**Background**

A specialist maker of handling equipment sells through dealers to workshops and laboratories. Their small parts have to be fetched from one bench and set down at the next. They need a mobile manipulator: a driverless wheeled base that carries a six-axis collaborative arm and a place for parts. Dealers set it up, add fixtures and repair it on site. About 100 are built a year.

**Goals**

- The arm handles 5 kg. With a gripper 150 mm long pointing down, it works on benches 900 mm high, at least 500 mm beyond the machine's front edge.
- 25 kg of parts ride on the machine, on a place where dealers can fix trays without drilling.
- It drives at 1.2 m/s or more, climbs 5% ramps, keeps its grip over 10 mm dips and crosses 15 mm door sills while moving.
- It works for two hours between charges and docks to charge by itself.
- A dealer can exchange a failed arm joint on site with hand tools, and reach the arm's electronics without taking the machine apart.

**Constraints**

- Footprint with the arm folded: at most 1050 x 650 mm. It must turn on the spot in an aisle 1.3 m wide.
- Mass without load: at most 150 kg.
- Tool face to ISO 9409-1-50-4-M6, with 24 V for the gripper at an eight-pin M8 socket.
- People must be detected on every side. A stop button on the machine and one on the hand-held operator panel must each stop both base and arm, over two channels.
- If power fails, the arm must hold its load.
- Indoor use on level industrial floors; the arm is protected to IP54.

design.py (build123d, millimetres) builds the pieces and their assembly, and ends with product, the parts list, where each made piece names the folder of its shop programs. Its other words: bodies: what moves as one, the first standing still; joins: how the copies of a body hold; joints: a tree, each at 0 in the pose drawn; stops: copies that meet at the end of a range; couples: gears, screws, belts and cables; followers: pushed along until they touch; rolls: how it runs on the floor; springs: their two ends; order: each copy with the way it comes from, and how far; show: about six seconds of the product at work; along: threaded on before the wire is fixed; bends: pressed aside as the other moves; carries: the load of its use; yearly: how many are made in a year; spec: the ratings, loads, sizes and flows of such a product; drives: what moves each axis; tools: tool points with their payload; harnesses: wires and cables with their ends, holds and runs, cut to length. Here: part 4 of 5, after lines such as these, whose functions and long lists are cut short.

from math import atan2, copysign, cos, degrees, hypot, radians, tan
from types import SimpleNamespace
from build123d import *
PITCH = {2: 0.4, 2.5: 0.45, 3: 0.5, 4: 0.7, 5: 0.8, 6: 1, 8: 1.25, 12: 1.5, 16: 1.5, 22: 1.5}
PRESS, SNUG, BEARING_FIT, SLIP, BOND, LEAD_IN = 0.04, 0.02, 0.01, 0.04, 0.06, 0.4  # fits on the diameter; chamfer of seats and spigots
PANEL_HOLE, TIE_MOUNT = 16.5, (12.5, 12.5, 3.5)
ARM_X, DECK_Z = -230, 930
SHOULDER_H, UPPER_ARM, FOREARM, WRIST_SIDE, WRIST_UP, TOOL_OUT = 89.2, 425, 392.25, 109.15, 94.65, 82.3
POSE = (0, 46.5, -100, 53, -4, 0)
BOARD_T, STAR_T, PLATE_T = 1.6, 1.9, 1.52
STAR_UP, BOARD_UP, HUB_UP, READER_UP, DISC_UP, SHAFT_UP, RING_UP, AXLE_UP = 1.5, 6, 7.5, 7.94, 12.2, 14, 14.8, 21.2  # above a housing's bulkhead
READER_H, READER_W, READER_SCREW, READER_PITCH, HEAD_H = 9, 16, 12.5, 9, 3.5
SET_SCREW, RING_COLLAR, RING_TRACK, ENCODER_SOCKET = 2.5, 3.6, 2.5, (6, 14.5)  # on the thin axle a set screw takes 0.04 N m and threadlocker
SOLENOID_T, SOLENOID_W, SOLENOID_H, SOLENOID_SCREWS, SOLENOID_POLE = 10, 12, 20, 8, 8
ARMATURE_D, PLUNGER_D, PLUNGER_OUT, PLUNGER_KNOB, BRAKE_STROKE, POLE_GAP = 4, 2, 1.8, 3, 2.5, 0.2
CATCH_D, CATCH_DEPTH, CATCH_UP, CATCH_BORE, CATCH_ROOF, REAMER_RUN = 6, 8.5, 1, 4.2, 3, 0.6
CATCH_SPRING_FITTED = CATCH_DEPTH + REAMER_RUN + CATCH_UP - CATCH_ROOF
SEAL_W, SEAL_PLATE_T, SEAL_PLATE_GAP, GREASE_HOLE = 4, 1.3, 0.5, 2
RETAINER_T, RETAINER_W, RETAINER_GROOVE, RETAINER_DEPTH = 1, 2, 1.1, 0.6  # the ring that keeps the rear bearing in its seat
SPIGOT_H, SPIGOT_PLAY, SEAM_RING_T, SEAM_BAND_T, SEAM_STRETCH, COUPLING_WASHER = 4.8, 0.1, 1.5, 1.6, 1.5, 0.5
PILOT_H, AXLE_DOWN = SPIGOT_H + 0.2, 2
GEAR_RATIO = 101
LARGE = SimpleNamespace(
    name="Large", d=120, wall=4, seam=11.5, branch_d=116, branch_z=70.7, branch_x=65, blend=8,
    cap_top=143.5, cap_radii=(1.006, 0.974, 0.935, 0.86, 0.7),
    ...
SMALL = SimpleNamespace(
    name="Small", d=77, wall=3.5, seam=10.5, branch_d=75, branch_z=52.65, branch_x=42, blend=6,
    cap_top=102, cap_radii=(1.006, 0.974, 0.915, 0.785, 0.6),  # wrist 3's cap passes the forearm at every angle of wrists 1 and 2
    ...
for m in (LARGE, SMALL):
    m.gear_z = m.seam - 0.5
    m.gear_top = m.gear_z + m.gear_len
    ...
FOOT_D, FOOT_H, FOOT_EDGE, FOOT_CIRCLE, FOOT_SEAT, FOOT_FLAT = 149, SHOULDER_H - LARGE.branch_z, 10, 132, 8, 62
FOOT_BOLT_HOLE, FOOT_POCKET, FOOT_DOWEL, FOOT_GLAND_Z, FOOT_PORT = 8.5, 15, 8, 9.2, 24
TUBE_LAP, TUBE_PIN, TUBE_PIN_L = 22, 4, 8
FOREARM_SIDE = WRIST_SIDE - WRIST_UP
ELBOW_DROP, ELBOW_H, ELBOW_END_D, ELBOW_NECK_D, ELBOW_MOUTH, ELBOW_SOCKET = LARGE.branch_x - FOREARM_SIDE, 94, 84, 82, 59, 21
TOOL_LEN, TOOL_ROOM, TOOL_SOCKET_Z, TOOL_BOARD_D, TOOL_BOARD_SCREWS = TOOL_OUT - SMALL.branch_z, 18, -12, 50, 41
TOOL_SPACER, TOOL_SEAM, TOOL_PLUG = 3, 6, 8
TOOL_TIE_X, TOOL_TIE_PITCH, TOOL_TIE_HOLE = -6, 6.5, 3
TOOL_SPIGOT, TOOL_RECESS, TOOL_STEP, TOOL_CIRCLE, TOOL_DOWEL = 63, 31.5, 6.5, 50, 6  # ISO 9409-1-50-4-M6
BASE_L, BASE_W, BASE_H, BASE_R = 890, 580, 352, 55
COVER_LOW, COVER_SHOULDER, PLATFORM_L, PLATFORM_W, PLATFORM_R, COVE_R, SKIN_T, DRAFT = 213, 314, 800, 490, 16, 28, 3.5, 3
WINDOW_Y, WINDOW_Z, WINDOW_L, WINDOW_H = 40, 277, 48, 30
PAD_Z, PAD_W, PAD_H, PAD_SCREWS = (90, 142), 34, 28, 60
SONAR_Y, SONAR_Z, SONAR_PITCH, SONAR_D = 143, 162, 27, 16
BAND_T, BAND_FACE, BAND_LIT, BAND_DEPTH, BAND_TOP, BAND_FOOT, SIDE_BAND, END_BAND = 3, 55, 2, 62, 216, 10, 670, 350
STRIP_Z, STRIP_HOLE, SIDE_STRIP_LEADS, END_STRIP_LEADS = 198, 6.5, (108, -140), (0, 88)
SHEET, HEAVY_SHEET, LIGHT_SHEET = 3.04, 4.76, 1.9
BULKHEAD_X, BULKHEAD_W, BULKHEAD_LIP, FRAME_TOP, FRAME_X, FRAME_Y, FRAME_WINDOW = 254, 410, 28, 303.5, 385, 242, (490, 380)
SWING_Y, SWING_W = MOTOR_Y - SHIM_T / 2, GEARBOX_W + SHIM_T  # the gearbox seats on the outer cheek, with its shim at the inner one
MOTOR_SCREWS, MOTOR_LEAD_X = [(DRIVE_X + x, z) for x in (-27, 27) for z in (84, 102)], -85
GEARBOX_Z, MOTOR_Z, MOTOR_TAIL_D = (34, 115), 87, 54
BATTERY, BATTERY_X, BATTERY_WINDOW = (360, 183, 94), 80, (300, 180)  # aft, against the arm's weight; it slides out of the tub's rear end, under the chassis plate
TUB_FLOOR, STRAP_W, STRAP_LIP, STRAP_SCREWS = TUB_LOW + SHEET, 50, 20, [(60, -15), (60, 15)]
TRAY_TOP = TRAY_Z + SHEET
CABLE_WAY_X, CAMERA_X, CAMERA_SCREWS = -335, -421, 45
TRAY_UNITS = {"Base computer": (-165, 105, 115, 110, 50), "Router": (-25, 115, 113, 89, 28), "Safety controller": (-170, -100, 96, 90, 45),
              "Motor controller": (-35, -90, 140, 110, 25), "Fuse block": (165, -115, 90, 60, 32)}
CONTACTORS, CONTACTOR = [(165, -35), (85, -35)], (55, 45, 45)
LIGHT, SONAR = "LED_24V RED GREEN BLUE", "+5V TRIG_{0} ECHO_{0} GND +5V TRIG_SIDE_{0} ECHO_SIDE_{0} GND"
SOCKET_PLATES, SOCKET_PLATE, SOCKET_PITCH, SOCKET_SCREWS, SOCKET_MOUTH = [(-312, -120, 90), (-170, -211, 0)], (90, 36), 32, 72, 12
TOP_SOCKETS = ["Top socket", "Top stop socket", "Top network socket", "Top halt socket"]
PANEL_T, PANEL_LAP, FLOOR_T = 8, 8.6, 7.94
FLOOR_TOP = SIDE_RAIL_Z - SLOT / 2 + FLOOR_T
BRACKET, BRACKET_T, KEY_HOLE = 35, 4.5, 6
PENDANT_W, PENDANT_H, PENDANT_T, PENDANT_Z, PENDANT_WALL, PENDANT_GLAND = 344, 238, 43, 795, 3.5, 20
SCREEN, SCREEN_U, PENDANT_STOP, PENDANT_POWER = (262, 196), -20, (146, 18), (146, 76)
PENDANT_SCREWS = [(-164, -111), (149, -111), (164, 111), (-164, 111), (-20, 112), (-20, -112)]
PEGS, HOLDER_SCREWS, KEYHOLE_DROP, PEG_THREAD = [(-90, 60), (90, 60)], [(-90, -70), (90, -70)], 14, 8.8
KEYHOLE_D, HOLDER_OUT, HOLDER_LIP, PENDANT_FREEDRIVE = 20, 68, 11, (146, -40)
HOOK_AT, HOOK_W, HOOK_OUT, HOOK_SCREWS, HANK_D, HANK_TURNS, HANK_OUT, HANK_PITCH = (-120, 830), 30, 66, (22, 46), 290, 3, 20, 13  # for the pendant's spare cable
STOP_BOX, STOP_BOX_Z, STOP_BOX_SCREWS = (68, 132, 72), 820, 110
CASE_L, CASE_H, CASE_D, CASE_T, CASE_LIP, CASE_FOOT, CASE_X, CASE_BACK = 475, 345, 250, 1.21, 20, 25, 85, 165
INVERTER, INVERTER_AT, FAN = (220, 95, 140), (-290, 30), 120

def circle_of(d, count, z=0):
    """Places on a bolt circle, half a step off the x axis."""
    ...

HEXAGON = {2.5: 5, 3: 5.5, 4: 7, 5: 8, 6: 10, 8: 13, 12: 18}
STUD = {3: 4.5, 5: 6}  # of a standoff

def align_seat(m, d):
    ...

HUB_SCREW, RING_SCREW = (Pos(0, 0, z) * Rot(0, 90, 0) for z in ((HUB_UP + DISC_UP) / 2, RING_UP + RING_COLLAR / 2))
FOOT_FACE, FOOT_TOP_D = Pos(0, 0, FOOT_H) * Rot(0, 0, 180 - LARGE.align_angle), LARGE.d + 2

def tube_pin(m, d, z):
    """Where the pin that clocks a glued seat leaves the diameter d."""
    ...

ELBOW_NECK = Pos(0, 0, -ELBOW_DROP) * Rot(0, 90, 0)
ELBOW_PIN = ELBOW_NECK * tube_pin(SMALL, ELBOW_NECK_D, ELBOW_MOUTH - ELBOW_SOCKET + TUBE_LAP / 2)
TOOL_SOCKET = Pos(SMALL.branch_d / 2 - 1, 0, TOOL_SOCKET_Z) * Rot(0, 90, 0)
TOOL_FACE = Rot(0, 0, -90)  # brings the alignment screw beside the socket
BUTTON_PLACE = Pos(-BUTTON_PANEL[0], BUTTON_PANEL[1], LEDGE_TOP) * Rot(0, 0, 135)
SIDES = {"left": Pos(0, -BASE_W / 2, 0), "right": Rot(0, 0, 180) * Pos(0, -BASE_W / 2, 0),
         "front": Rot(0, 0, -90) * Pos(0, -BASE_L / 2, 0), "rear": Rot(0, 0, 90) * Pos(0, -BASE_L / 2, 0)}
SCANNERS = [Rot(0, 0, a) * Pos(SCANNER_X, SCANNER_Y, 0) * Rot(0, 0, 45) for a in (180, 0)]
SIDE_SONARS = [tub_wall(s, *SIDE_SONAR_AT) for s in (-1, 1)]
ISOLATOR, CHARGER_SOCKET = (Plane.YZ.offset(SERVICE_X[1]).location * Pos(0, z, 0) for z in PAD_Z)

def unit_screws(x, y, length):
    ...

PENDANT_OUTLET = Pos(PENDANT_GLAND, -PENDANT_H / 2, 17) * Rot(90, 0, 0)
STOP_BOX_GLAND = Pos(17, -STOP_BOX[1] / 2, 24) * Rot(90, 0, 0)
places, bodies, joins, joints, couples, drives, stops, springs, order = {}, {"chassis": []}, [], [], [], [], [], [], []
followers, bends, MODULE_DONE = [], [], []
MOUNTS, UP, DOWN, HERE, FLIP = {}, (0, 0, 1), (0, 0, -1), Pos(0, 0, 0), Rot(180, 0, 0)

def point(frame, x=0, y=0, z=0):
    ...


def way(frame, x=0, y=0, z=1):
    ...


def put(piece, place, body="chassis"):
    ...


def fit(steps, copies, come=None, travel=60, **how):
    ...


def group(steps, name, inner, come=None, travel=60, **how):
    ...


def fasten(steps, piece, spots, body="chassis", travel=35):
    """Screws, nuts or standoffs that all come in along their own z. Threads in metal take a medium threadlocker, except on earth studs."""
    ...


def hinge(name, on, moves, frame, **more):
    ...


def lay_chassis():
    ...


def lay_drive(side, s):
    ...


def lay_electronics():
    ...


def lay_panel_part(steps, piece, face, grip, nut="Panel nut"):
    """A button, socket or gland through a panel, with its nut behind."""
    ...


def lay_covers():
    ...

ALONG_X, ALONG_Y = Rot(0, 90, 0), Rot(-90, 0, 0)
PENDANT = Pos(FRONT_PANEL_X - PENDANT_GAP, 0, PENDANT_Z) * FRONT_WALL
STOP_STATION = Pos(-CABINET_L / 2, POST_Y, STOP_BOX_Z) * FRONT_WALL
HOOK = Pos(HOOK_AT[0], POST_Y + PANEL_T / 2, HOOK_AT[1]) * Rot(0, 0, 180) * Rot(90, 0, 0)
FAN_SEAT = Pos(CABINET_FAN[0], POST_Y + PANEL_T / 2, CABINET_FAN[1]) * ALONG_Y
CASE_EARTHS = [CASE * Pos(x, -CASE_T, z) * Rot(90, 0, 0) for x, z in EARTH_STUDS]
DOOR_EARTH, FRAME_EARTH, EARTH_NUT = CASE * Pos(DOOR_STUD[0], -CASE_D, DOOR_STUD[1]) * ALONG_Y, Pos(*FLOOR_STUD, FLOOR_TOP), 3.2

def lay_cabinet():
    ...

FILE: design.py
def lay_controls():
    lid = STOP_STATION * Pos(0, 0, STOP_BOX[2])
    fit(order, [put("Stop box", STOP_STATION), put("Station stop button", lid * Pos(0, 22, 0)), put("Station reset button", lid * Pos(0, -22, 0))], way(lid))
    fasten(order, "Button screw M6x12", [STOP_STATION * Pos(0, s * STOP_BOX_SCREWS / 2, BRACKET_T) for s in (-1, 1)], travel=90)
    fasten(order, "Stop cable gland", [STOP_STATION * STOP_BOX_GLAND])
    steps, front, face = [], [], PENDANT * Pos(0, 0, PENDANT_T)
    shell = fit(steps, put("Pendant shell", PENDANT))
    lay_panel_part(steps, "Pendant gland", PENDANT * PENDANT_OUTLET, PENDANT_WALL)
    lay_panel_part(steps, "Freedrive button", PENDANT * Pos(*PENDANT_FREEDRIVE, 0) * FLIP, PENDANT_WALL)
    plate = fit(front, put("Pendant face", face))
    joins.append([fit(front, put("Touch screen", face * Pos(SCREEN_U, 0, -LIGHT_SHEET)), way(face, z=-1)), plate, "glue"])
    lay_panel_part(front, "Pendant stop button", face * Pos(*PENDANT_STOP, 0), LIGHT_SHEET)
    lay_panel_part(front, "Power button", face * Pos(*PENDANT_POWER, 0), LIGHT_SHEET)
    group(steps, "pendant front", front, way(face))
    fasten(steps, "Button screw M3x8", [face * Pos(u, v, 0) for u, v in PENDANT_SCREWS])
    group(order, "pendant", steps, path=[[0, 0, KEYHOLE_DROP], [-80, 0, 0]])
    joins.append([shell, "Pendant holder-1", "rests"])


def frame(link, origin, x, z):
    return link * Plane(origin, x_dir=x, z_dir=z).location


ARM_BASE = Pos(ARM_X, 0, DECK_Z)
SHOULDER = ARM_BASE * Rot(0, 0, POSE[0])
UPPER = SHOULDER * Pos(0, 0, SHOULDER_H) * Rot(0, POSE[1], 0)
FORE = UPPER * Pos(0, 0, UPPER_ARM) * Rot(0, POSE[2], 0)
WRIST_1 = FORE * Pos(0, WRIST_SIDE, FOREARM) * Rot(0, POSE[3], 0)
WRIST_2 = WRIST_1 * Pos(0, 0, WRIST_UP) * Rot(0, 0, POSE[4])
HOUSINGS = [frame(SHOULDER, (0, 0, FOOT_H), (0, 1, 0), UP), frame(UPPER, (0, LARGE.branch_x, 0), UP, (0, 1, 0)),
            frame(UPPER, (0, LARGE.branch_x, UPPER_ARM), DOWN, (0, 1, 0)), frame(FORE, (0, FOREARM_SIDE + SMALL.branch_z, FOREARM), DOWN, (0, -1, 0)),
            frame(WRIST_1, (0, 0, SMALL.branch_z), (0, -1, 0), DOWN), frame(WRIST_2, (0, SMALL.branch_z, 0), DOWN, (0, -1, 0))]
FOOT = ARM_BASE * Rot(0, 0, -90)
ELBOW = frame(FORE, (0, LARGE.branch_x, 0), UP, (0, 1, 0))
TOOL = HOUSINGS[5] * Rot(0, 0, 180 + POSE[5])
OUTPUTS = [FOOT * FOOT_FACE, HOUSINGS[0] * LARGE.branch, ELBOW, HOUSINGS[4] * SMALL.branch, HOUSINGS[5] * SMALL.branch, TOOL * TOOL_FACE]
LINKS = ["chassis", "shoulder link", "upper arm", "forearm", "wrist 1 link", "wrist 2 link", "tool link"]
AXES = ["base", "shoulder", "elbow", "wrist 1", "wrist 2", "wrist 3"]
SIZES = [LARGE] * 3 + [SMALL] * 3


def lay_module(k):
    """The first two modules stand on their output flanges; the others carry theirs."""
    m, at, out, axis, steps = SIZES[k], HOUSINGS[k], OUTPUTS[k], AXES[k], []
    case, driven = (LINKS[k + 1], LINKS[k]) if k < 2 else (LINKS[k], LINKS[k + 1])
    rotor, pin, bolt, front, back = f"{axis} rotor", f"{axis} brake", f"{axis} catch", way(at, z=-1), way(at)
    bulkhead = at * Pos(0, 0, m.bulkhead)

    def part(piece, z=0, body=case):
        return put(f"{m.name} {piece}", (out if body == driven else at) * Pos(0, 0, z), body)

    housing = fit(steps, part("housing"))
    stator = fit(steps, part("stator"), front, 80)
    rear = fit(steps, [part("bearing outer ring", m.rear_z), part("bearing inner ring", m.rear_z, rotor)], front, 90)
    retainer = fit(steps, part("retaining ring", m.rear_z - RETAINER_T), front, 90)
    inner = []
    shaft = fit(inner, part("motor shaft", 0, rotor))
    magnets = fit(inner, part("rotor", m.stator_z + 1, rotor), back)
    group(steps, rotor, inner, front, 110)
    inner = []
    wall = fit(inner, part("seal plate", m.seal_top))
    seal = fit(inner, part("shaft seal", m.seal_top - SEAL_PLATE_T), front, 15)
    group(steps, f"{axis} seal", inner, front)  # its rim is bedded in a flange sealant that parts by hand
    bends.append([seal, shaft])
    flexspline, spline, cam = fit(steps, [part("flexspline"), part("circular spline", 0, driven), part("wave generator", 0, rotor)], front)
    fasten(steps, f"Cap screw M{m.screw}x{m.gear_screw_len}", [at * p * FLIP for p in circle_of(m.gear_circle, m.gear_screws, m.ring_z)], case, 50)
    fore = fit(steps, [part("bearing outer ring", m.front_z, driven), part("bearing inner ring", m.front_z, rotor)], front, 20)
    inner = []
    flange = fit(inner, part("output flange", 0, driven))
    axle = fit(inner, part("hollow axle", 0, driven), back)
    for mouth in (out * Pos(0, 0, m.bulkhead + AXLE_UP), out * Pos(0, 0, -AXLE_DOWN) * FLIP):
        joins.append([fit(inner, put(f"{m.name} axle bush", mouth, driven), way(mouth), 15), axle, "press"])
    fit(inner, part("wave spring", m.front_z - 1, driven), back, 120)
    group(steps, f"{axis} output", inner, front, 120)
    fasten(steps, f"Cap screw M{m.screw}x{m.spline_screw_len}", [out * p * FLIP for p in circle_of(m.spline_circle, m.spline_screws, m.head_seat)], driven)
    floor = bulkhead * m.catch * Pos(0, 0, -CATCH_DEPTH - REAMER_RUN)
    spring = fit(steps, put("Brake spring", floor, case), back)
    catch = fit(steps, put("Brake catch", bulkhead * m.catch, bolt), back)
    collar = fit(steps, part("friction collar", m.bulkhead, rotor), back)
    fit(steps, part("brake star", m.bulkhead + STAR_UP, rotor), back)
    fit(steps, part("disc spring", m.bulkhead + m.clip_up - m.clutch_fitted / 2, rotor), back)
    clip = fit(steps, part("circlip", m.bulkhead + m.clip_up, rotor), back)
    pads = fit(steps, [put("Large gap pad", bulkhead * Pos(x, y, 0), case) for x, y in m.bridges], back) if m is LARGE else []
    fasten(steps, "Standoff M3x6", [bulkhead * p * Rot(0, 0, 30) for p in m.posts], case, 60)
    inner, brake = [], at * Pos(0, 0, m.board_z + BOARD_T) * m.brake
    fit(inner, part("drive board", m.board_z))
    solenoid, plunger = fit(inner, [put("Brake solenoid", brake, case), put("Brake pin", brake, pin)], back, 15)
    fasten(inner, "Cap screw M2x4", [brake * Pos(0, s * SOLENOID_SCREWS / 2, -BOARD_T) * FLIP for s in (-1, 1)], case, 15)
    group(steps, f"{axis} board", inner, back)
    inner, keyed, reader = [], bulkhead * Rot(0, 0, m.reader_angle), bulkhead * m.reader
    hub = fit(inner, put(f"{m.name} encoder hub", keyed, rotor))
    disc = fit(inner, part("code disc", m.bulkhead + DISC_UP, rotor), back)
    group(steps, f"{axis} code wheel", inner, back)
    fasten(steps, "Set screw M2.5", [keyed * HUB_SCREW * Pos(0, 0, (m.hub_seat - SLIP) / 2 + SET_SCREW)], rotor, 10)
    fit(steps, put(f"{m.name} magnet ring", keyed, driven), back)
    fasten(steps, "Set screw M2.5", [keyed * RING_SCREW * Pos(0, 0, (m.axle_seat - SLIP) / 2 + SET_SCREW)], driven, 18)
    fit(steps, put("Reader bracket", reader * Pos(READER_SCREW, 0, 0), case), back)
    fit(steps, put("Optical reader", reader * Pos(0, 0, READER_UP), case), path=[way(reader, 3.5, 0, 0), way(at, z=50)])
    fit(steps, put("Magnetic head", reader * Pos(0, 0, READER_UP + READER_H), case), back)
    fasten(steps, "Cap screw M2.5x25", [reader * Pos(READER_SCREW, s * READER_PITCH / 2, READER_UP + READER_H + HEAD_H) for s in (-1, 1)], case, 50)
    fasten(steps, f"Standoff M3x{m.column}", [at * Pos(0, 0, m.board_z + BOARD_T) * p for p in m.posts], case, 50)
    fit(steps, part("cooling plate", m.plate_z), back)
    MODULE_DONE.append(fasten(steps, f"Standoff M3x{m.post}", [at * Pos(0, 0, m.plate_z + PLATE_T) * p for p in m.posts], case)[-1])
    joins.extend([[magnets, shaft, "glue"], [disc, hub, "glue"], *([copy, housing, "glue"] for copy in (stator, wall, *pads)), [clip, shaft, "snap"],
                  [rear[0], housing, "press"], [retainer, housing, "snap"], [axle, flange, "press"], [seal, wall, "press"], *([copy, shaft, "press"] for copy in (rear[1], fore[1], cam, collar))])
    hinge(axis, LINKS[k], LINKS[k + 1], at * Pos(0, 0, m.ring_z), range=[-360, 360])
    hinge(rotor, case, rotor, at * Pos(0, 0, m.rear_z))
    # Without power the spring lifts catch and plunger, and the catch stands between the star's arms.
    joints.append({"name": pin, "type": "slide", "on": case, "moves": pin, "at": point(brake), "axis": back, "range": [0, BRAKE_STROKE], "holds_by": [solenoid, plunger]})
    joints.append({"name": bolt, "type": "slide", "on": case, "moves": bolt, "at": point(floor, z=CATCH_DEPTH / 2), "axis": back, "range": [0, BRAKE_STROKE]})
    stops.extend({"joint": pin, "at": end, "between": [plunger, solenoid]} for end in (0, BRAKE_STROKE))
    followers.append({"joint": bolt, "between": [catch, plunger], "toward": 1})
    springs.append({"copy": spring, "from": [case, point(floor)], "to": [bolt, point(floor, z=CATCH_SPRING_FITTED)]})
    couples.append({"follows": rotor, "drive": axis, "ratio": -GEAR_RATIO if k < 2 else GEAR_RATIO, "between": [cam, flexspline if k < 2 else spline], "unit": True})
    drives.append({"joint": axis, "by": [stator, magnets], "rated": m.rated, "peak": m.peak, "speed": 180, "brake": True})
    return steps


def lay_coupling(name, steps, m, face, body, flange_comes, d=None):
    """Screws stand in the threaded face; the two sides are pushed together, twisted and pinned by the alignment screw, then the seam is closed."""
    fasten(order if flange_comes else steps, f"Coupling screw M{m.screw}", [face * p * Rot(0, 0, 30) for p in circle_of(m.screw_circle, m.screws, m.rim_t)], body)
    sign = 1 if flange_comes else -1
    group(order, name, steps, way(face, z=sign), 25, turn={"at": point(face), "axis": way(face), "angle": -sign * m.twist})
    fasten(order, f"{m.name} alignment screw", [face * align_seat(m, d or m.branch_d)], body, 25)
    ring = fit(order, put(f"{m.name} seam ring", face, body), in_place="opened")
    joins.append([fit(order, put(f"{m.name} seam band", face, body), in_place="opened"), ring, "press"])  # the band is stretched over the link


def lay_tube_end(steps, m, face, tube, body):
    """Its pin goes in while the glue is wet."""
    end = fit(steps, put(f"{m.name} tube end", face, body), way(face, z=-1))
    pin, = fasten(steps, "Tube pin", [face * tube_pin(m, m.tube_d - 2 * TUBE_PIN_L, m.end_len + TUBE_LAP / 2)], body)
    joins.extend([[end, tube, "glue"], [pin, end, "press"]])


def lay_arm():
    fit(order, put("Arm foot", FOOT), UP)
    fasten(order, "Cap screw M8x30", [FOOT * p for p in circle_of(FOOT_CIRCLE, 4, FOOT_SEAT)])
    fasten(order, "Arm cable gland", [FOOT * Pos(FOOT_FLAT, 0, FOOT_GLAND_Z) * ALONG_X], travel=20)
    lay_coupling("base module", lay_module(0), LARGE, OUTPUTS[0], LINKS[0], True, FOOT_TOP_D)
    lay_coupling("shoulder module", lay_module(1), LARGE, OUTPUTS[1], LINKS[1], True)
    steps, ends = [], [HOUSINGS[k] * LARGE.branch for k in (1, 2)]
    tube = fit(steps, put("Upper arm tube", ends[0] * Pos(0, 0, LARGE.end_len), LINKS[2]))
    for end in ends:
        lay_tube_end(steps, LARGE, end, tube, LINKS[2])
    lay_coupling("upper arm", steps, LARGE, ends[0], LINKS[2], True)
    lay_coupling("elbow module", lay_module(2), LARGE, ends[1], LINKS[2], False)
    steps, end, socket = [], HOUSINGS[3] * SMALL.branch, ELBOW * ELBOW_NECK * Pos(0, 0, ELBOW_MOUTH - ELBOW_SOCKET)
    elbow = fit(steps, put("Elbow", ELBOW, LINKS[3]))
    tube = fit(steps, put("Forearm tube", socket, LINKS[3]), way(socket))
    pin, = fasten(steps, "Tube pin", [ELBOW * ELBOW_PIN * Pos(0, 0, -TUBE_PIN_L)], LINKS[3])
    joins.extend([[tube, elbow, "glue"], [pin, elbow, "press"]])
    lay_tube_end(steps, SMALL, end, tube, LINKS[3])
    lay_coupling("forearm", steps, LARGE, ELBOW, LINKS[3], False)
    lay_coupling("wrist 1 module", lay_module(3), SMALL, end, LINKS[3], False)
    lay_coupling("wrist 2 module", lay_module(4), SMALL, OUTPUTS[3], LINKS[4], False)
    lay_coupling("wrist 3 module", lay_module(5), SMALL, OUTPUTS[4], LINKS[5], False)
    steps, feet = [], [TOOL * Pos(0, s * TOOL_BOARD_SCREWS / 2, -TOOL_ROOM) for s in (-1, 1)]
    flange = fit(steps, put("Tool flange", TOOL, LINKS[6]))
    joins.extend([plug, flange, "press"] for plug in fasten(steps, "Tool plug", [TOOL * Pos(0, 0, TOOL_STEP - TOOL_LEN) * FLIP], LINKS[6]))
    fasten(steps, "Board spacer", feet, LINKS[6])
    fit(steps, put("Tool board", TOOL * Pos(0, 0, TOOL_SPACER - TOOL_ROOM), LINKS[6]), way(TOOL))
    fasten(steps, "Cap screw M2.5x10", [p * Pos(0, 0, TOOL_SPACER + BOARD_T) for p in feet], LINKS[6])
    fasten(steps, "Tool socket", [TOOL * TOOL_SOCKET], LINKS[6])
    lay_coupling("tool flange", steps, SMALL, OUTPUTS[5], LINKS[6], False)
    for k, (m, at) in enumerate(zip(SIZES, HOUSINGS)):
        body = LINKS[k + (k < 2)]
        fit(order, put(f"{m.name} cap gasket", at * m.rim, body), way(at))
        fit(order, put(f"{m.name} cap", at, body), way(at))
        fasten(order, "Button screw M3x6", [at * Pos(0, 0, m.well_z + 2) * p for p in m.posts], body)


lay_chassis()
lay_drive("left", -1)
lay_drive("right", 1)
lay_electronics()
lay_covers()
lay_cabinet()
lay_controls()
lay_arm()


# 24 V: battery, 80 A fuse inside, by 100 A wires through the battery switch to the fuse block. The power button turns its output on and off.
#   The front pads or the charger socket charge it through a port that gives nothing back. The base drives only while the arm rests, so their currents don't add.
#   40 A thermal breaker: two contactors in series, motor controller, both gear motors. A motor draws 11 A at 8 N m; the controller allows it 33 A, for 24 N m, for 3 s.
#     The breaker carries those 66 A for 10 s, its wires bear 75 A and the contactors 80 A. Each motor's own wires bear 42 A, which is more than the breaker's rating.
#   25 A breaker: top socket, inverter: 20 A with the arm at its 325 W, 35 A for a second.
#   10 A breaker: power board, which feeds computer, router, safety controller (scanners, contactor coils, wheel brakes), light band and, at 5 V, sonars and buttons.
#   Breakers and the power board's fuses reset with the battery switch, so none needs the cover off.
# 230 V, 2.6 A: inverter to the arm's supply; case, door and cabinet floor each have an earth stud.
# 48 V, 6 A, 12 A in peaks: arm supply, safety board (8 A, slow), then from drive board to drive board beside the RS-485 bus, and on to the tool board (24 V, 0.6 A).
#   The thinnest wire behind that fuse bears 9 A; each wrist board has a 4.5 A fuse at its inlet, for the tool link's 4.6 A, and the tool board one of 1 A.
#   Each drive board has its motor on J3, encoders on J4 and J5, and the brake solenoid soldered at J6: 48 V for 50 ms, then chopped to a quarter.
#   On drive, tool and power boards the bus passes a TVS array at its sockets.
# 12 V, 6 A: arm computer, safety board, the fans of control box and cabinet, and pendant.
# Either stop button opens both contactors and the arm's 48 V, by the two-channel link between safety controller and safety board.
# The wheels' brake coils hang on the safety controller alone: at a button's or a scanner's stop it opens both their poles, and the springs brake, whatever the motor controller does.
# The safety controller reads each wheel's safety encoder, picks the scanners' fields by speed and direction, and takes a reset only if both mirror contacts are closed.

harnesses = []
EAST, WEST, NORTH, SOUTH = (1, 0, 0), (-1, 0, 0), (0, 1, 0), (0, -1, 0)
CUT = {  # free lengths between a harness's ends and holds
    "battery": [88, 370], "contactor feed": [110], "contactor bridge": [89], "drive feed": [115], "drive return": [160], "board feed": [205], "left motor": [195, 85],
    "right motor": [395, 85], "router feed": [55], "coil 1": [370], "coil 2": [295], "front scanner": [165], "front scanner data": [330], "camera": [220],
    "drive data": [160], "computer network": [125], "left light": [330], "right light": [145], "rear light": [215], "top stop": [165], "top network": [405],
    "top halt": [125], "arm power": [145], "arm computer feed": [120], "fan": [60], "arm network": [135], "earth": [75], "mains": [250, 230], "inverter feed": [125],
    "stop station": [20, 775, 59], "pendant stop": [70], "pendant power": [70], "shoulder link": [14, 265, 14], "upper arm link": [14, 460, 14],
    "forearm link": [15, 627, 10], "wrist 1 link": [10, 181, 10], "wrist 2 link": [10, 181, 10], "tool link": [11, 140, 7], "tool socket": [16], "computer feed": [95, 105],
    "board bus": [95, 105], "safety feed": [225, 85], "rear scanner": [470, 190], "rear scanner data": [375, 90], "charging": [85, 140, 110, 140],
    "left sonar": [165, 100, 275, 195, 115], "right sonar": [165, 100, 275, 180, 215], "front light": [255, 180, 130], "buttons": [240, 180, 215, 48, 48, 270, 195],
    "top feed": [440, 69], "cabinet network": [260, 405, 320], "cabinet halt": [215, 410, 505], "pendant": [225, 1150, 940, 940, 520, 485],
    "arm cable": [505, 350, 41, 30, 235, 14], "door earth": [380], "frame earth": [100], "main feed": [370], "charger": [195], "left encoder": [215], "right encoder": [400],
    "left speed and brake": [175], "right speed and brake": [455], "cabinet fan": [100, 375], "safety bus": [90], "freedrive": [85]}
for axis, m in zip(AXES, SIZES):
    CUT.update({f"{axis} motor": [90 if m is LARGE else 70], f"{axis} motor encoder": [18], f"{axis} output encoder": [16]})

def port(copy, by, at, out, row=EAST, frame=HERE, **more):
    return {"on": copy, "by": by, "at": point(frame, *at), "out": way(frame, *out), "row": way(frame, *row), **more}


def header(board, ref, **more):
    return {"board": board, "ref": ref, **more}


def gland(copy, frame):
    return {"by": copy, "at": point(frame, z=8), "along": way(frame)}


def tie(on, at, d, turn=HERE):
    """A cable tie on an adhesive mount, for a bundle d across."""
    place = Pos(*at) * turn
    MOUNTS[on].append(mount := put("Tie mount", place))
    joins.append([mount, on, "glue"])
    return {"tie": mount, "at": point(place, z=TIE_MOUNT[2] + d / 2), "along": way(place, 1, 0, 0)}


def through(frame, points):
    return [point(frame, *p) for p in points]


def harness(name, after, ends, runs, holds=None, cover=None, **leads):
    cut, laid = iter(CUT.get(name, [])), []
    for run, sheath in zip(runs, cover if isinstance(cover, list) else [cover] * len(runs)):
        via = []
        for stop in run[:-1]:
            via += [stop, next(cut, 0)] if isinstance(stop, str) else [list(stop)]
        laid.append({"via": via + [run[-1]], **({"cover": sheath} if sheath else {})})
    harnesses.append({"name": name, "after": after, "ends": ends, "holds": holds or {}, "runs": laid, **leads})


def wires(cores, a="a", b="b", first=1):
    """cores: net, size, colour, amps; pin for pin, from the pin first of end a."""
    return [[net, f"{a}.{first + k}", f"{b}.{k + 1}", f"{size} {colour}", amps] for k, (net, size, colour, amps) in enumerate(cores)]


def cable(kind, d, cores=(), a="a", b="b"):
    listed = [[net, str(k + 1), str(k + 1), colour.split()[0], amps] for k, (net, _, colour, amps) in enumerate(cores)]
    return [{"kind": kind, "d": d, "from": a, "to": b, **({"cores": listed} if listed else {"amps": 0.5})}]


def lead(name, after, a, via, b, cores=(), jacket=None, cover=None):
    """One run from a to b, by points and holds: single wires, or a cable of the kind and diameter in jacket."""
    holds = {f"h{k}": stop for k, stop in enumerate(via) if isinstance(stop, dict)}
    run = ["a", *(f"h{k}" if isinstance(stop, dict) else stop for k, stop in enumerate(via)), "b"]
    harness(name, after, {"a": a, "b": b}, [run], holds, cover, **({"cables": cable(*jacket, cores)} if jacket else {"wires": wires(cores)}))


def pair(net, size, amps):
    return [(net, size, "red", amps), ("GND", size, "black", amps)]


def signals(nets, size="AWG24", amps=0.1):
    return [(net, size, colour, amps) for net, colour in zip(nets.split(), ("white", "brown", "green", "yellow", "grey", "pink", "blue", "red"))]


def link_cores(gauge, amps, bus=22, net="+48V"):
    """Twisted as a star quad: the bus wires lie across from each other, between the two of the supply."""
    return pair(net, f"AWG{gauge} silicone", amps) + [(line, f"AWG{bus} silicone", colour, 0.05) for line, colour in (("BUS_A", "white"), ("BUS_B", "grey"))]


def wrist_cores(joints_fed, gauge=22, bus=26):
    """Each wrist draws 1.1 A at its rated 11 N m and 180 degrees a second, the tool 0.35 A."""
    return link_cores(gauge, round(1.1 * joints_fed + 0.35, 2), bus, "+48V>FEED_48V")


# Ways inside a joint module: from J1 down the hollow axle, from J2 out of the branch, and from the stator to J3.
LARGE.axle_way, SMALL.axle_way = [(25, 11, 132), (14, 6, 137), (2, 1, 129), (0, 0, 105), (0, 0, 50), (0, 0, -2)], [(14, 7, 96), (8, 4, 97), (1, 0, 93), (0, 0, 83), (0, 0, 40), (0, 0, -2)]
LARGE.branch_way, SMALL.branch_way = [(33, 0, 130), (47, 1, 128), (53, 2, 106), (52, 1, 84)], [(19, 0, 96), (28, 1, 94), (32, 1, 76), (32, 1, 62)]
LARGE.motor_way = [(35, -16, 75.5), (46, -16, 76), (52, -16, 86), (50, -15, 108), (46, -13, 120), (37, -13, 119)]
SMALL.motor_way = [(19.5, -9, 53.8), (29, -9, 54.2), (33, -9, 61), (31, -9, 78), (28, -8, 88), (21, -8, 88)]
STOP_LOOP, STOP_LINK = "STOP_1A STOP_1B STOP_2A STOP_2B RESET_A RESET_B", "HALT_ARM_1 HALT_ARM_2 HALT_BASE_1 HALT_BASE_2 GND"
NETWORK, USB = ("Cat6 patch cable", 4), ("USB cable", 3.8)


def wire_arm():
    boards = [f"{m.name} drive board-{k % 3 + 1}" for k, m in enumerate(SIZES)]
    axles, branches = ([through(at, getattr(m, name)) for at, m in zip(HOUSINGS, SIZES)] for name in ("axle_way", "branch_way"))

    def plug(k, ref):
        return header(boards[k], ref, fitted_in_place=True, keyed="each is tied beside its own socket")

    def tab(k, ref, d):
        """The tie that keeps a joint's twist off the plug, for a bundle d across."""
        m = SIZES[k]
        return {"tie": f"{m.name} cooling plate-{k % 3 + 1}", "at": point(HOUSINGS[k], m.tab_x + d / 2, m.socket_pitch * (ref == "J1"), m.plate_z + m.tab_tie), "along": way(HOUSINGS[k])}

    for k, (m, at, axis) in enumerate(zip(SIZES, HOUSINGS, AXES)):
        done, reader = MODULE_DONE[k], at * Pos(0, 0, m.bulkhead + READER_UP + READER_H) * m.reader * Pos(ENCODER_SOCKET[0], 0, 0)
        winding = (m.lead_x, m.lead_y, m.stator_top)
        phases = [(net, "AWG18 PTFE" if m is LARGE else "AWG22 PTFE", colour, 8 if m is LARGE else 2) for net, colour in zip("UVW", ("blue", "green", "yellow"))]
        lead(f"{axis} motor", done, port(f"{m.name} stator-{k % 3 + 1}", "lead", winding, UP, NORTH, at), through(at, m.motor_way), header(boards[k], "J3", fitted_in_place=True), phases)
        lead(f"{axis} motor encoder", done, port(f"Optical reader-{k + 1}", "lead", (0, 5.5, 0), UP, EAST, reader), through(reader, [(0, 10, 4.5)]),
             header(boards[k], "J4", keyed="too short to reach J5"), signals("+5V GND ENC_A ENC_B", "AWG30 PTFE", 0.03))
        lead(f"{axis} output encoder", done, port(f"Magnetic head-{k + 1}", "lead", (0, -5, HEAD_H / 2), SOUTH, EAST, reader), through(reader, [(0, -12, 2)]),
             header(boards[k], "J5", keyed="too short to reach J4"), signals("+5V GND ABS_CLK ABS_DATA", "AWG30 PTFE", 0.03))
    cores, late = link_cores(18, 6), {"after": "@base module"}
    harness("arm cable", "Inverter-1", {"a": port("Arm safety board-1", "pluggable 5.08 4", (-40, 89.8, 639), SOUTH, fitted_in_place=True), "b": plug(0, "J1") | late,
                                        "s": {"by": "strip", "at": point(FOOT, 40, 0, FOOT_GLAND_Z), "along": way(FOOT, -1, 0, 0)}},
            [["a", (-42, 45, 630), (-60, 5, 570), (-110, -8, 514), (-152, -8, 510), (-195, -28, 532), (-188, -64, 610), "t", (-180, -80, 790), (-272, -114, 845), (-298, -118, 900),
              (-288, -118, 931), (-268, -118, 938), "d", "g"], ["g", "s"], ["s", point(FOOT, 10, 0, 6), *axles[0][::-1], "j", "b"]],
            {"g": gland("Arm cable gland-1", places["Arm cable gland"][0]), "t": tie("Control side-1", (CASE_X - CASE_L / 2, -62, 720), 7, Rot(0, -90, 0)),
             "d": tie("Deck-1", (ARM_X - 10, -108, DECK_Z), 7, Rot(0, 0, 45)), "j": tab(0, "J1", 4.9) | late},  # tied down on the deck, 17 under the shoulder's sweep
            [None, None, "twisted"], cables=cable("4x1 twisted pair cable", 7, cores, b="s"), wires=wires(cores, "s"))
    lead("shoulder link", "@shoulder module", plug(0, "J2"), [tab(0, "J2", 4.9), *branches[0], *axles[1][::-1], tab(1, "J1", 4.9)], plug(1, "J1"), link_cores(18, 6), cover="twisted")
    mouths = [point(HOUSINGS[k] * SIZES[k].branch, z=35) for k in range(4)]
    lead("upper arm link", "@elbow module", plug(1, "J2"), [tab(1, "J2", 4.9), *branches[1][:3], *mouths[1:3], *branches[2][2::-1], tab(2, "J2", 4.9)], plug(2, "J2"), link_cores(18, 6), cover="twisted")
    bend = through(ELBOW, [(4, 0, -30), (40, 0, -ELBOW_DROP)])
    lead("forearm link", "@wrist 1 module", plug(2, "J1"), [tab(2, "J1", 4.1), *axles[2], *bend, mouths[3], *branches[3][2::-1], tab(3, "J2", 4.1)], plug(3, "J2"), wrist_cores(3, bus=22), cover="twisted")
    for k in (3, 4):
        lead(f"{AXES[k]} link", f"@{AXES[k + 1]} module", plug(k, "J1"), [tab(k, "J1", 3.4), *axles[k], *branches[k + 1][::-1], tab(k + 1, "J2", 3.4)], plug(k + 1, "J2"), wrist_cores(5 - k), cover="twisted")
    anchor = {"tie": "Tool board-1", "at": point(TOOL, TOOL_TIE_X, 0, TOOL_SPACER + BOARD_T - TOOL_ROOM + 1.4), "along": way(TOOL, -1, 0, 0), "after": "Tool socket-1"}
    lead("tool link", "@tool flange", plug(5, "J1"), [tab(5, "J1", 2.7), *axles[5], anchor], header("Tool board-1", "J1", after="Tool socket-1"), wrist_cores(0, gauge=26), cover="twisted")
    lead("tool socket", "Tool socket-1", port("Tool socket-1", "lead", (0, 0, -8), DOWN, NORTH, TOOL * TOOL_SOCKET), [], header("Tool board-1", "J2", fitted_in_place=True),
         signals("AI_2 AI_3 DI_1 DI_0 +24V DO_1 DO_0 GND", "AWG30 PTFE", 0.3))


def wire_base():
    after, board, fuses, safety, drive, pc = "Depth camera-1", "Power board-1", "Fuse block-1", "Safety controller-1", "Motor controller-1", "Base computer-1"
    top = {name + "-1": TRAY_TOP + size[-1] for name, size in TRAY_UNITS.items()} | {f"Contactor-{k}": TRAY_TOP + CONTACTOR[2] for k in (1, 2)}

    def on_top(copy, x, y, by="ferrule", row=EAST, **more):
        return port(copy, by, (x, y, top[copy]), UP, row, **more)

    def under(k):
        return port(f"{TOP_SOCKETS[k - 1]}-1", "lead", (0, 0, -11), DOWN, EAST, places[TOP_SOCKETS[k - 1]][0])

    def aisle(y):
        return [(-BULKHEAD_X, y, 228), *(tie("Tray-1", (x - 2.5 * y, y, TRAY_TOP), 4.8) for x in (-110, 60))]

    def on_router(y):
        return tie("Router-1", (0, y, top["Router-1"]), 3.8)

    battery_front, battery_rear = (BATTERY_X + s * BATTERY[0] / 2 for s in (-1, 1))
    switch_out, switch_in = (port("Battery switch-1", "ferrule", (u, 0, -SHEET - 32), DOWN, EAST, ISOLATOR) for u in (-11, 11))
    plus, minus = (port(fuses, "ring M6", (196, y, top[fuses]), EAST, UP) for y in (-136, -120))
    harness("battery", after, {"a": port("Battery-1", "SB175", (battery_rear, 42, 100), EAST, UP), "in": switch_in, "minus": minus},
            [["a", (335, 38, 88), (368, 15, 90), "in"], ["a", (338, 38, 122), (346, 18, 160), (338, -36, 222), (300, -102, 250), (BULKHEAD_X, -119, 255), "minus"]],
            wires=[["BATTERY_24V", "a.1", "in.1", "16 mm2 silicone red", 40], ["GND", "a.2", "minus.1", "16 mm2 silicone black", 40]])
    lead("main feed", after, switch_out, [(360, -18, 96), (342, -46, 150), (342, -64, 195), (330, -104, 238), (295, -131, 253), (BULKHEAD_X, -136, 255)], plus, [("+24V", "16 mm2 silicone", "red", 40)])
    lead("charger", after, port("Charger socket-1", "lead", (0, 0, -11), DOWN, EAST, CHARGER_SOCKET), [(392, 6, 140), (366, 52, 118), (320, 72, 94)],
         port("Battery-1", "XT60", (battery_rear, 72, 90), EAST, UP), pair("CHARGE", "2.5 mm2", 12))
    for name, a, b, net, colour, z in (("contactor feed", (fuses, 180, -95), ("Contactor-1", 180, -35), "+24V", "red", 295), ("contactor bridge", ("Contactor-1", 150, -35), ("Contactor-2", 100, -35), "HELD_24V", "red", 295),
                                       ("drive feed", ("Contactor-2", 70, -35), (drive, 20, -60), "DRIVE_24V", "red", 295), ("drive return", (fuses, 135, -95), (drive, 20, -95), "GND", "black", 285)):
        lead(name, after, on_top(*a), [(a[1] + t * (b[1] - a[1]), a[2] + t * (b[2] - a[2]), z) for t in (0.25, 0.75)], on_top(*b), [(net, "10 mm2 silicone", colour, 22)])
    lead("board feed", after, on_top(fuses, 200, -105), [(203, -90, 282), (200, 0, 280), (184, 42, 264)], header(board, "J1"), pair("+24V", "AWG16", 4.6))
    wheel_leads = {  # of motor, encoder and safety lead: the way from the tray's grommet, and the place of the end on its unit
        "left": [([(-83, -168, 218), (-70, -150, 252), tie(drive, (-35, -135, top[drive]), 9.7), (2, -131, 274)], (20, -128)),
                 ([(-84, -160, 218), (-84, -160, 258), (-78, -142, 276)], -124), ([(-90, -163, 218), (-92, -154, 244), (-99, -134, 255)], -130)],
        "right": [([(-92, 168, 218), (-90, 162, 262), (-68, 116, 282), (-42, 10, 270), tie(drive, (-35, -48, top[drive]), 9.7, Rot(0, 0, 90)), (-35, -86, 274)], (-35, -104)),
                  ([(-97, 160, 218), (-96, 155, 262), (-94, 110, 278), (-88, 0, 284), (-73, -40, 282)], -50),
                  ([(-91, 160, 218), (-86, 150, 266), (-82, 110, 288), (-80, 0, 294), (-90, -70, 280), (-96, -96, 258)], -100)]}
    for k, (side, ((power_way, terminals), (count_way, count_y), (safe_way, safe_y))) in enumerate(wheel_leads.items()):
        power, count, safe = (port(f"Gearmotor-{k + 1}", "lead", (MOTOR_LEAD_X, (2 * k - 1) * (SWING_Y + out), MOTOR_Z + MOTOR_TAIL_D / 2), UP) for out in (4.5, -6, -1.5))
        net, plug = side.upper(), {"fitted_in_place": True, "keyed": "coding pins"}
        lead(f"{side} motor", after, power, power_way, on_top(drive, *terminals, row=EAST if k else NORTH),
             [(f"{net}_MOTOR_{pole}", "4 mm2 silicone", colour, 11) for pole, colour in (("A", "red"), ("B", "black"))])
        lead(f"{side} encoder", after, count, count_way, on_top(drive, -72, count_y, "pluggable 3.81 4", **plug),
             signals(" ".join(f"{net}_ENC_{line}" for line in ("5V", "GND", "A", "B")), "0.25 mm2 flex", 0.05), cover="twisted")
        lead(f"{side} speed and brake", after, safe, safe_way, port(safety, "pluggable 3.81 6", (-122, safe_y, 255), EAST, NORTH, **plug),
             signals(" ".join(f"{net}_{line}" for line in ("SPEED_24V", "SPEED_GND", "SPEED_A", "SPEED_B", "BRAKE_PLUS", "BRAKE_MINUS")), "0.25 mm2 flex", 0.3), cover="twisted")
    for name, ref, via, end, cores in (
            ("computer feed", "J2", [(62, 120, 264), on_router(128)], port(pc, "pluggable 5.08 2", (-107.5, 130, 259), EAST, NORTH), pair("PC_24V", "AWG20", 1.7)),
            ("board bus", "J12", [(62, 91, 257), on_router(102)], port(pc, "pluggable 3.81 3", (-107.5, 105, 259), EAST, NORTH), signals("BUS_A BUS_B GND")),
            ("router feed", "J3", [(66, 103, 252), (54, 108, 242)], port("Router-1", "Micro-Fit 2x1", (31.5, 110, 235), EAST, NORTH), pair("NET_24V", "AWG22", 0.3)),
            ("safety feed", "J4", [(64, 66, 254), (35, 5, 236), (0, -14, 226), tie("Tray-1", (-80, -14, TRAY_TOP), 3.4), (-134, -25, 232)], port(safety, "pluggable 3.81 3", (-136, -55, 234), NORTH),
             pair("SAFE_24V", "AWG22", 1.8) + signals("RESET_KEY"))):
        lead(name, after, header(board, ref), via, end, cores, cover="twisted")
    coils = {f"k{k + 1}": port(f"Contactor-{k + 1}", "ferrule", (x, y + CONTACTOR[1] / 2, 235), NORTH) for k, (x, y) in enumerate(CONTACTORS)}
    for k, (x, _) in enumerate(CONTACTORS):
        lead(f"coil {k + 1}", after, on_top(safety, -135, -70 - 20 * k, "pluggable 3.81 4", keyed="coding pins"), [(-125, -62 - 15 * k, 296), (-60, -22 - 5 * k, 268), (40, -4 * k, 242), (x - 22, 16 - 6 * k, 236)],
             coils[f"k{k + 1}"], pair(f"COIL_{k + 1}", "AWG22", 0.13) + signals(f"MIRROR_{k + 1}A MIRROR_{k + 1}B"), cover="twisted")
    scan = signals("SAFE_24V GND OSSD_1 OSSD_2 FIELD_A1 FIELD_A2 FIELD_B1 FIELD_B2", amps=0.35)
    for k, (name, via, end, data_via, data_end) in enumerate((
            ("front", [(-305, -140, 246), (-262, -112, 245)], port(safety, "pluggable 3.81 8", (-218, -110, 245), WEST, NORTH),
             [(-322, -160, 275), (-310, -100, 270), (-305, 45, 256), (-280, 83, 250)], port(pc, "USB-A", (-222.5, 85, 250), WEST, NORTH)),
            ("rear", [(300, 145, 246), (BULKHEAD_X, 116, 256), (170, 80, 280), (70, 10, 266), tie("Tray-1", (-25, 0, TRAY_TOP), 5.5), (-135, 2, 230), (-166, -14, 246)], port(safety, "pluggable 3.81 8", (-170, -55, 250), NORTH),
             [(315, 165, 272), (BULKHEAD_X, 148, 268), (150, 105, 284), on_router(80)], port(pc, "USB-A", (-107.5, 75, 259), EAST, NORTH)))):
        lead(f"{name} scanner", after, port(f"Scanner-{k + 1}", "lead", (-56, 0, 245), WEST, NORTH, SCANNERS[k]), via, end, scan, ("8x0.14 cable", 5.5))
        lead(f"{name} scanner data", after, port(f"Scanner-{k + 1}", "micro USB", (-56, 0, 275), WEST, NORTH, SCANNERS[k]), data_via, data_end, jacket=USB)
    lead("camera", after, port("Depth camera-1", "USB-C", (CAMERA_X + 14, 0, WINDOW_Z), EAST, NORTH), [(-350, 15, 274), (-322, 90, 260), (-285, 119, 251)], port(pc, "USB-A", (-222.5, 120, 250), WEST, NORTH), jacket=USB)
    lead("drive data", after, port(pc, "USB-A", (-165, 50, 245), SOUTH), [(-150, 3, 244), (-100, 10, 240), (-60, 12, 236)], port(drive, "micro USB", (-45, -35, 234), NORTH), jacket=USB)
    lead("computer network", after, port(pc, "RJ45", (-127, 50, 257), SOUTH), [(-112, 4, 256), (-66, 16, 246)], port("Router-1", "RJ45", (-50, 70.5, 237), SOUTH), jacket=NETWORK)
    lead("safety bus", after, port(pc, "pluggable 3.81 3", (-203, 50, 258), SOUTH), [(-203, 0, 264)], port(safety, "pluggable 3.81 3", (-203, -55, 255), NORTH, keyed="coding pins"),
         signals("STATE_A STATE_B GND"), cover="twisted")

    after = "@sockets 2"
    pads = {f"p{k + 1}": port(f"Charging pad-{k + 1}", "ferrule", (SKIN_T + 10 - BASE_L / 2, 0, z), EAST, NORTH, after="@front skirt") for k, z in enumerate(PAD_Z)}
    harness("charging", "Battery-1", {"a": port("Battery-1", "XT90", (battery_front, -50, 80), WEST, UP), **pads}, [["a", "t0", "t"], ["t", "p1"], ["t", (-380, 0, 110), "p2"]],
            {hold: tie("Tub-1", (x, y, TUB_FLOOR), 8.4) for hold, x, y in (("t0", -195, -35), ("t", CABLE_WAY_X + 10, 0))},
            wires=[["CHARGE", "a.1", "p1.1", "4 mm2 red", 20], ["GND", "a.2", "p2.1", "4 mm2 black", 20]])
    for k, (side, s, ref, rise) in enumerate((("left", -1, "J9", [(70, 28, 250), (86, 42, 256)]), ("right", 1, "J10", [(46, 60, 230), (52, 130, 250), (80, 134, 258)]))):
        cores, hold = signals(SONAR.format(side[0].upper()), "AWG26"), aisle(26 + s * 6)
        harness(f"{side} sonar", after, {"a": header(board, ref, keyed="labels"), "front": port(f"Sonar-{k + 1}", "lead", (SKIN_T + 12 - BASE_L / 2, s * SONAR_Y, 157), EAST, NORTH),
                                         "side": port(f"Side sonar-{k + 1}", "JST PH 4", (0, 0, -9), DOWN, EAST, SIDE_SONARS[k])},
                [["front", (-410, s * 138, 149), (-394, s * 90, 138), (-372, s * 52, 128), "y"], ["side", (-364, s * 58, 93), "y"],
                 ["y", (-330, s * 40, 195), (-300, 24 + s * 12, 228), hold[0], "t1", "t2", *rise, "a"]],
                {"y": {"at": [-342, s * 44, 148], "along": [0.6, 0, 0.8]}, "t1": hold[1], "t2": hold[2]}, "sleeve", wires=wires(cores[:4], b="front") + wires(cores[4:], b="side", first=5))
    leads = dict(zip(SIDES, SIDE_STRIP_LEADS + END_STRIP_LEADS))
    for side, strip, ref, via in (("left", "Side LED strip-1", "J5", [(108, -204, 204), (108, -186, 232), (110, -80, 230), (125, -52, 230), (125, 0, 246), (136, 36, 256)]),
                                  ("right", "Side LED strip-2", "J6", [(140, 204, 204), (140, 190, 242), (140, 148, 256)]),
                                  ("front", "End LED strip-1", "J7", [(-350, 0, 202), (-300, 4, 228), *aisle(14), (90, 24, 248), (108, 40, 256)]),
                                  ("rear", "End LED strip-2", "J8", [(350, 88, 202), (BULKHEAD_X, 88, 240), (212, 90, 256)])):
        lead(f"{side} light", after, port(strip, "lead", (leads[side], BAND_DEPTH, STRIP_Z), NORTH, EAST, SIDES[side]), via, header(board, ref, fitted_in_place=True, keyed="J5 to J8 are in parallel"), signals(LIGHT, amps=0.25), cover="sleeve")
    keys = {name: port(f"{name.capitalize()} button-1", "solder", (0, 0, -22), DOWN, NORTH, places[f"{name.capitalize()} button"][0], pitch=2.54) for name in ("power", "reset")}
    harness("buttons", after, {"a": header(board, "J11"), "on": port("Battery-1", "Micro-Fit 2x1", (battery_front, 45, 90), WEST, NORTH), **keys}, [["a", (104, 128, 262), (60, 112, 270), (42, 60, 240), "t2", "t1", (-BULKHEAD_X, 39, 230), (-292, 70, 228), (-312, 145, 212), "y"], ["y", "power"], ["y", "reset"],
             ["y", (-322, 140, 192), (-338, 75, 186), (-338, 62, 120), (-320, 50, 72), "t3", "on"]],
            {"y": {"at": point(BUTTON_PLACE, -65, 0, 20), "along": way(BUTTON_PLACE, 1, 0, 0)}, **dict(zip(("t1", "t2"), aisle(39)[1:])),
             "t3": tie("Tub-1", (-290, 45, TUB_FLOOR), 3.5)}, "sleeve",
            wires=wires(signals("POWER_KEY GND LAMP GND"), b="power") + wires(signals("RESET_KEY SAFE_24V"), b="reset", first=5)
            + wires(signals("BATTERY_ON BATTERY_COMMON"), "power", "on", 5))
    lead("top feed", after, on_top(fuses, 135, -122, row=NORTH), [(122, -124, 292), (50, -128, 306), tie("Top frame-1", (-262, -136, FRAME_TOP), 8.8), (-298, -136, 316)],
         under(1), 2 * pair("TOP_24V", "2.5 mm2", 10), cover="ties")
    lead("top stop", after, on_top(safety, -195, -90, "pluggable 3.81 6", NORTH), [(-206, -92, 308), (-250, -99, 316), (-298, -104, 320)], under(2), signals(STOP_LOOP))
    lead("top network", after, port("Router-1", "RJ45", (-10, 70.5, 237), SOUTH), [(-10, 20, 250), (-24, -36, 304), (-140, -110, 324), (-184, -155, 312), (-186, -196, 314)], under(3), jacket=NETWORK)
    lead("top halt", after, on_top(safety, -154, -128, "pluggable 3.81 5"), [(-154, -140, 302), (-154, -198, 318)], under(4), signals(STOP_LINK))


def wire_cabinet():
    inside, safety, supply, pc = "Case grommet-2", "Arm safety board-1", "Arm supply-1", "Arm computer-1"

    def over(k, by, row=NORTH, **more):
        return port(f"{TOP_SOCKETS[k - 1]}-1", by, point(places[TOP_SOCKETS[k - 1]][0], z=SOCKET_MOUTH), UP, row, **more)

    def ring(stud, face, out):
        return port(stud, "ring M4", (0, 0, EARTH_NUT), out, UP, face)

    lead("arm power", inside, port(supply, "ferrule", (70, 100.8, 550), SOUTH), [(66, 62, 562), (40, 52, 620)], port(safety, "pluggable 5.08 4", (35, 89.8, 639), SOUTH), pair("+48V", "2.5 mm2", 6) + pair("+12V", "1 mm2", 1.75))
    lead("arm computer feed", inside, port(supply, "ferrule", (230, 100.8, 550), SOUTH), [(230, 68, 562), (230, 60, 614)], port(pc, "Mini-Fit 2x1", (230, 93.8, 630), SOUTH), pair("+12V", "1 mm2", 3.4), cover="twisted")
    lead("fan", inside, port("Filter fan-1", "lead", (-121.3, 62, 726), EAST, NORTH), [(-100, 68, 726)], port(safety, "KK 2", (-92, 103.8, 726), SOUTH, keyed="the two fan sockets are in parallel"), pair("+12V", "AWG24", 0.25))
    lead("arm network", inside, port(safety, "RJ45", (50, 103.8, 735), SOUTH), [(62, 48, 735), (116, 42, 735)], port(pc, "RJ45", (130, 93.8, 735), SOUTH), jacket=NETWORK)
    after, earth = "Inverter-1", [("PE", "1.5 mm2", "green-yellow", 0)]
    lead("earth", inside, port(supply, "ferrule", (36, 140, 530), WEST, NORTH), [(8, 146, 526)], ring("Earth stud-1", CASE_EARTHS[0], NORTH), earth)
    lead("door earth", after, ring("Earth stud-2", CASE_EARTHS[1], NORTH), [(298, 140, 560), (304, 40, 585), (290, -40, 640), (245, -74, 630)], ring("Earth stud-3", DOOR_EARTH, SOUTH), earth)
    lead("frame earth", after, port(after, "ferrule", (-256, -80, 450), SOUTH), [(-254, -128, 442)], ring("Frame earth stud-1", FRAME_EARTH, WEST), earth)
    lead("mains", after, port(after, "C13", (-305, 85, FLOOR_TOP + INVERTER[2]), UP, NORTH),
         [(-298, 85, 645), (-262, 85, 664), (-226, 85, 630), (-208, 85, 578), gland("Mains gland-1", places["Mains gland"][0]), (-95, 90, 552), (-40, 116, 503), (0, 124, 492)],
         port(supply, "ferrule", (36, 125, 492), WEST, NORTH),
         [("L", "", "brown", 2.6), ("N", "", "blue", 2.6), ("PE", "", "green-yellow", 0)], ("3x1.5 mains cable", 7.1))
    lead("inverter feed", after, over(1, "M17 4"), [(-312, -136, 450), (-308, -128, 492)], port(after, "ferrule", (-300, -80, 505), SOUTH), 2 * pair("TOP_24V", "", 10), ("4x2.5 cable", 9.5))
    for name, k, n, via, end, cores, jacket in (
            ("cabinet network", 3, 1, [(280, 14, 520), (272, 22, 600), (280, 48, 676)], port(pc, "RJ45", (280, 93.8, 685), SOUTH), (), ("grey Cat6 patch cable", 4)),
            ("cabinet halt", 4, -1, [(270, -2, 500), (60, 10, 540), (2, 40, 620)], port(safety, "pluggable 3.81 5", (-2, 89.8, 639), SOUTH), signals(STOP_LINK), ("white 5x0.25 cable", 5.2))):
        gap = [(-110, -192 + 14 * n, 380), tie("Top cover-1", (60, -196 + 8 * n, BASE_H), jacket[1]), (150, -186 + 8 * n, 364), (208, -167 + 6 * n, 390), (215, -165 + 6 * n, 424), (236, -158 + 6 * n, 480),
               (310, -125 + 4 * n, 504 + 8 * n), tie("Control side-2", (CASE_X + CASE_L / 2, -70, 504 + 8 * n), jacket[1], Rot(0, 90, 0) * Rot(0, 0, 90)),
               (340, -24, 504 + 6 * n), (322, -2, 504 + 6 * n)]
        lead(name, after, over(k, "M12 8", (-0.8, 0.6, 0), exit=[0.6, 0.8, 0], after="Top cover-1") if n > 0 else over(k, "M12 5", exit=list(EAST), after="Top cover-1"), gap + via, end, cores, jacket)
    after, glands = "Side wall gland-1", [gland(f"{name} gland-1", places[f"{name} gland"][0]) for name in ("Front wall", "Stop cable", "Side wall", "Pendant")]
    lead("stop station", after, port("Stop box-1", "lead", (0, 0, -12), UP, EAST, STOP_STATION * STOP_BOX_GLAND, after="Stop box-1"),
         [glands[1], (-402, 200, 690), (-430, 215, 570), (-460, 195, 390), (-440, 60, 340), (-432, -50, 348), (-425, -92, 388), glands[0]], over(2, "M12 8", exit=list(WEST), fitted_in_place=True), signals(STOP_LOOP), ("6x0.14 cable", 5))
    lead("cabinet fan", after, port("Filter fan-2", "lead", (0, FAN / 2 - 2, -PANEL_T - 30), DOWN, EAST, FAN_SEAT),
         [tie("Control side-1", (CASE_X - CASE_L / 2, 90, 494), 3, Rot(0, -90, 0) * Rot(0, 0, 90)), (-166, 36, 493), (-166, 8, 493), (-150, 0, 493), (-118, 6, 498), (-110, 40, 580), (-108, 72, 676)],
         port(safety, "KK 2", (-106, 103.8, 690), SOUTH, keyed="the two fan sockets are in parallel"), pair("+12V", "AWG24", 0.25), cover="twisted")
    back = PENDANT * Pos(0, 0, PENDANT_T - LIGHT_SHEET - 12)
    hank, radius = [], HANK_D / 2
    for turn in range(HANK_TURNS):  # hook-and-loop straps keep the spare cable on its hook
        middle = HOOK * Pos(0, LIGHT_SHEET + 6 - radius, HANK_OUT + HANK_PITCH * turn)
        ahead, behind = ([point(middle * Rot(0, 0, -a), 0, radius, HANK_PITCH * a / 360) for a in angles] for angles in (range(-180, 0, 45), range(45, 180 if turn < HANK_TURNS - 1 else 100, 45)))
        hank += [*ahead, {"tie": "Cable hook-1", "at": point(middle, y=radius), "along": list(WEST)}, *behind]
    lead("pendant", after, port("Touch screen-1", "Micro-Fit 2x4", (-50, 60, 0), DOWN, EAST, back, exit=list(DOWN), fitted_in_place=True),
         [point(back, -45, 0, -12), point(back, 18, -55, -12), glands[3], (-396, -14, 615), (-420, 70, 540), (-436, 190, 492), (-385, 250, 505), (-290, 244, 530), *hank,
          (-266, 274, 600), (-250, 286, 520), (-227, 266, 473), glands[2],
          (-225, 170, 472), (-219, 120, 492), (-208, 70, 512), (-185, 18, 513), (-152, 8, 511), (-105, 10, 525), (-86, 18, 590), (-85, 45, 632)],
         port(safety, "Micro-Fit 2x4", (-85, 89.8, 639), SOUTH, fitted_in_place=True), signals("+12V GND LINK_P LINK_N PENDANT_1A PENDANT_1B PENDANT_2A PENDANT_2B", amps=0.7), ("8x0.5 twisted pair cable", 10))
    for name, copy, (u, v), nets in (("pendant stop", "Pendant stop button-1", PENDANT_STOP, "PENDANT_1A PENDANT_1B PENDANT_2A PENDANT_2B"), ("pendant power", "Power button-2", PENDANT_POWER, "ON_KEY GND ON_LAMP GND")):
        lead(name, "Power button-2", port(copy, "solder", (u, v, PENDANT_T - (24 if "stop" in name else 22)), DOWN, NORTH, PENDANT), through(PENDANT, [(u - 10, v, 9), (u - 42, v, 11)]),
             port("Touch screen-1", "JST PH 4", (u - 50, v, 0), DOWN, NORTH, back, keyed="too short to reach the other"), signals(nets))
    u, v = PENDANT_FREEDRIVE
    lead("freedrive", "Freedrive button-1", port("Freedrive button-1", "solder", (u, v, 22), UP, NORTH, PENDANT), through(PENDANT, [(u - 8, v, 33), (u - 19, v, 22), (u - 32, v, 9), (u - 46, v, 11)]),
         port("Touch screen-1", "JST PH 2", (u - 50, v, 0), DOWN, NORTH, back), signals("FREEDRIVE GND"))


wire_base()
wire_cabinet()
wire_arm()


# Materials, finishes and bought units

STEEL, ALUMINIUM, SHEET_ALUMINIUM, EXTRUSION = "mild steel S235", "aluminium 6061-T6", "aluminium 5052-H32", "aluminium 6063-T6"
BLACK_PAINT, CASE_PAINT, HOUSING_GREY = "black paint", "#b4b4b6 paint", "#6a6a68 paint"
RED, WHITE, CYAN, CAP_BLUE = "#d8262c plastic", "#ecebee plastic", "#3fe9ee plastic", "#86bfdf plastic"
CASTER = "swivel castor 125 mm with M12 stem, 100 kg"
GEARMOTOR = "right-angle gear motor 24 V 200 W, 230 rpm, with spring-applied brake, encoder and safety encoder"
STATION = "emergency stop station with reset button, 2 NC + 1 NO, 24 V 2 A"
SOLENOID = "open-frame push solenoid for a brake, 20 x 12 x 10, 96 ohm, 12 V 1.5 W to hold, pulled in by a 48 V pulse"
LARGE_GEAR, SMALL_GEAR = (f"strain wave reducer size {size}, hollow hat type with crossed roller bearing, 200 and 202 teeth" for size in (25, 14))
LARGE_MOTOR, SMALL_MOTOR = "frameless brushless motor 85 x 24, 48 V 400 W, 1.3 N m", "frameless brushless motor 50 x 15, 48 V 85 W, 0.27 N m"


def thread(size, start, end, male=False, pitch=None):
    return {"male": male, "d": size, "pitch": pitch or PITCH[size], "from": list(start), "to": list(end)}


def made(material, finish, **more):
    return {"material": material, "finish": finish, **more}


def unit(name, finish, grams, threads=(), **more):
    return {"bought": name, "finish": finish, "grams": grams, "threads": list(threads), **more}


def cased(name, finish, grams, length):
    return unit(name, finish, grams, [thread(4, (x, y, 0), (x, y, 9)) for x, y in unit_screws(0, 0, length)])


def panel_socket(name):
    return unit(name + ", stem M16", "black plastic", 18, [thread(16, (0, 0, 0), (0, 0, -11), True)])


def standoff(size, length):
    threads = [thread(size, (0, 0, 0), (0, 0, -STUD[size]), True), thread(size, (0, 0, length), (0, 0, max(0.6, length - 2.2 * size)))]
    return unit(f"hexagon standoff M{size} x {length}, male and female", "nickel", round(0.006 * HEXAGON[size] ** 2 * length, 1), threads)


def coupling_screw(m):
    shank = thread(m.screw, (0, 0, 0), (0, 0, COUPLING_WASHER - m.screw_len), True)
    return unit(f"hexagon screw M{m.screw} x {m.screw_len} with captive washer", "zinc steel", round(0.032 * m.screw ** 3, 1), [shank])


def sealed_bearing(m, grams):
    """With C3 clearance, as both rings of the rear one are pressed."""
    return unit(f"sealed ball bearing {m.bearing}-2RS C3, {m.bearing_bore} x {m.bearing_d} x {m.bearing_w}", "steel", grams)


def disc_spring(m, grams):
    name = f"disc spring washer {m.clutch_d} x {m.star_seat + 0.2} x {m.clutch_t}, {m.clutch_free} free, {m.clutch_fitted} fitted"
    return unit(name, "blackened steel", grams, material="spring steel", flexible=True)


def magnet_ring(m, grams):
    hole = thread(SET_SCREW, point(RING_SCREW, z=m.axle_seat / 2 + SET_SCREW + 0.5), point(RING_SCREW, z=m.axle_seat / 2 - 0.2))
    return unit(f"absolute magnetic encoder ring on a set screw hub, bore {m.axle_seat}", "blackened steel", grams, [hole])
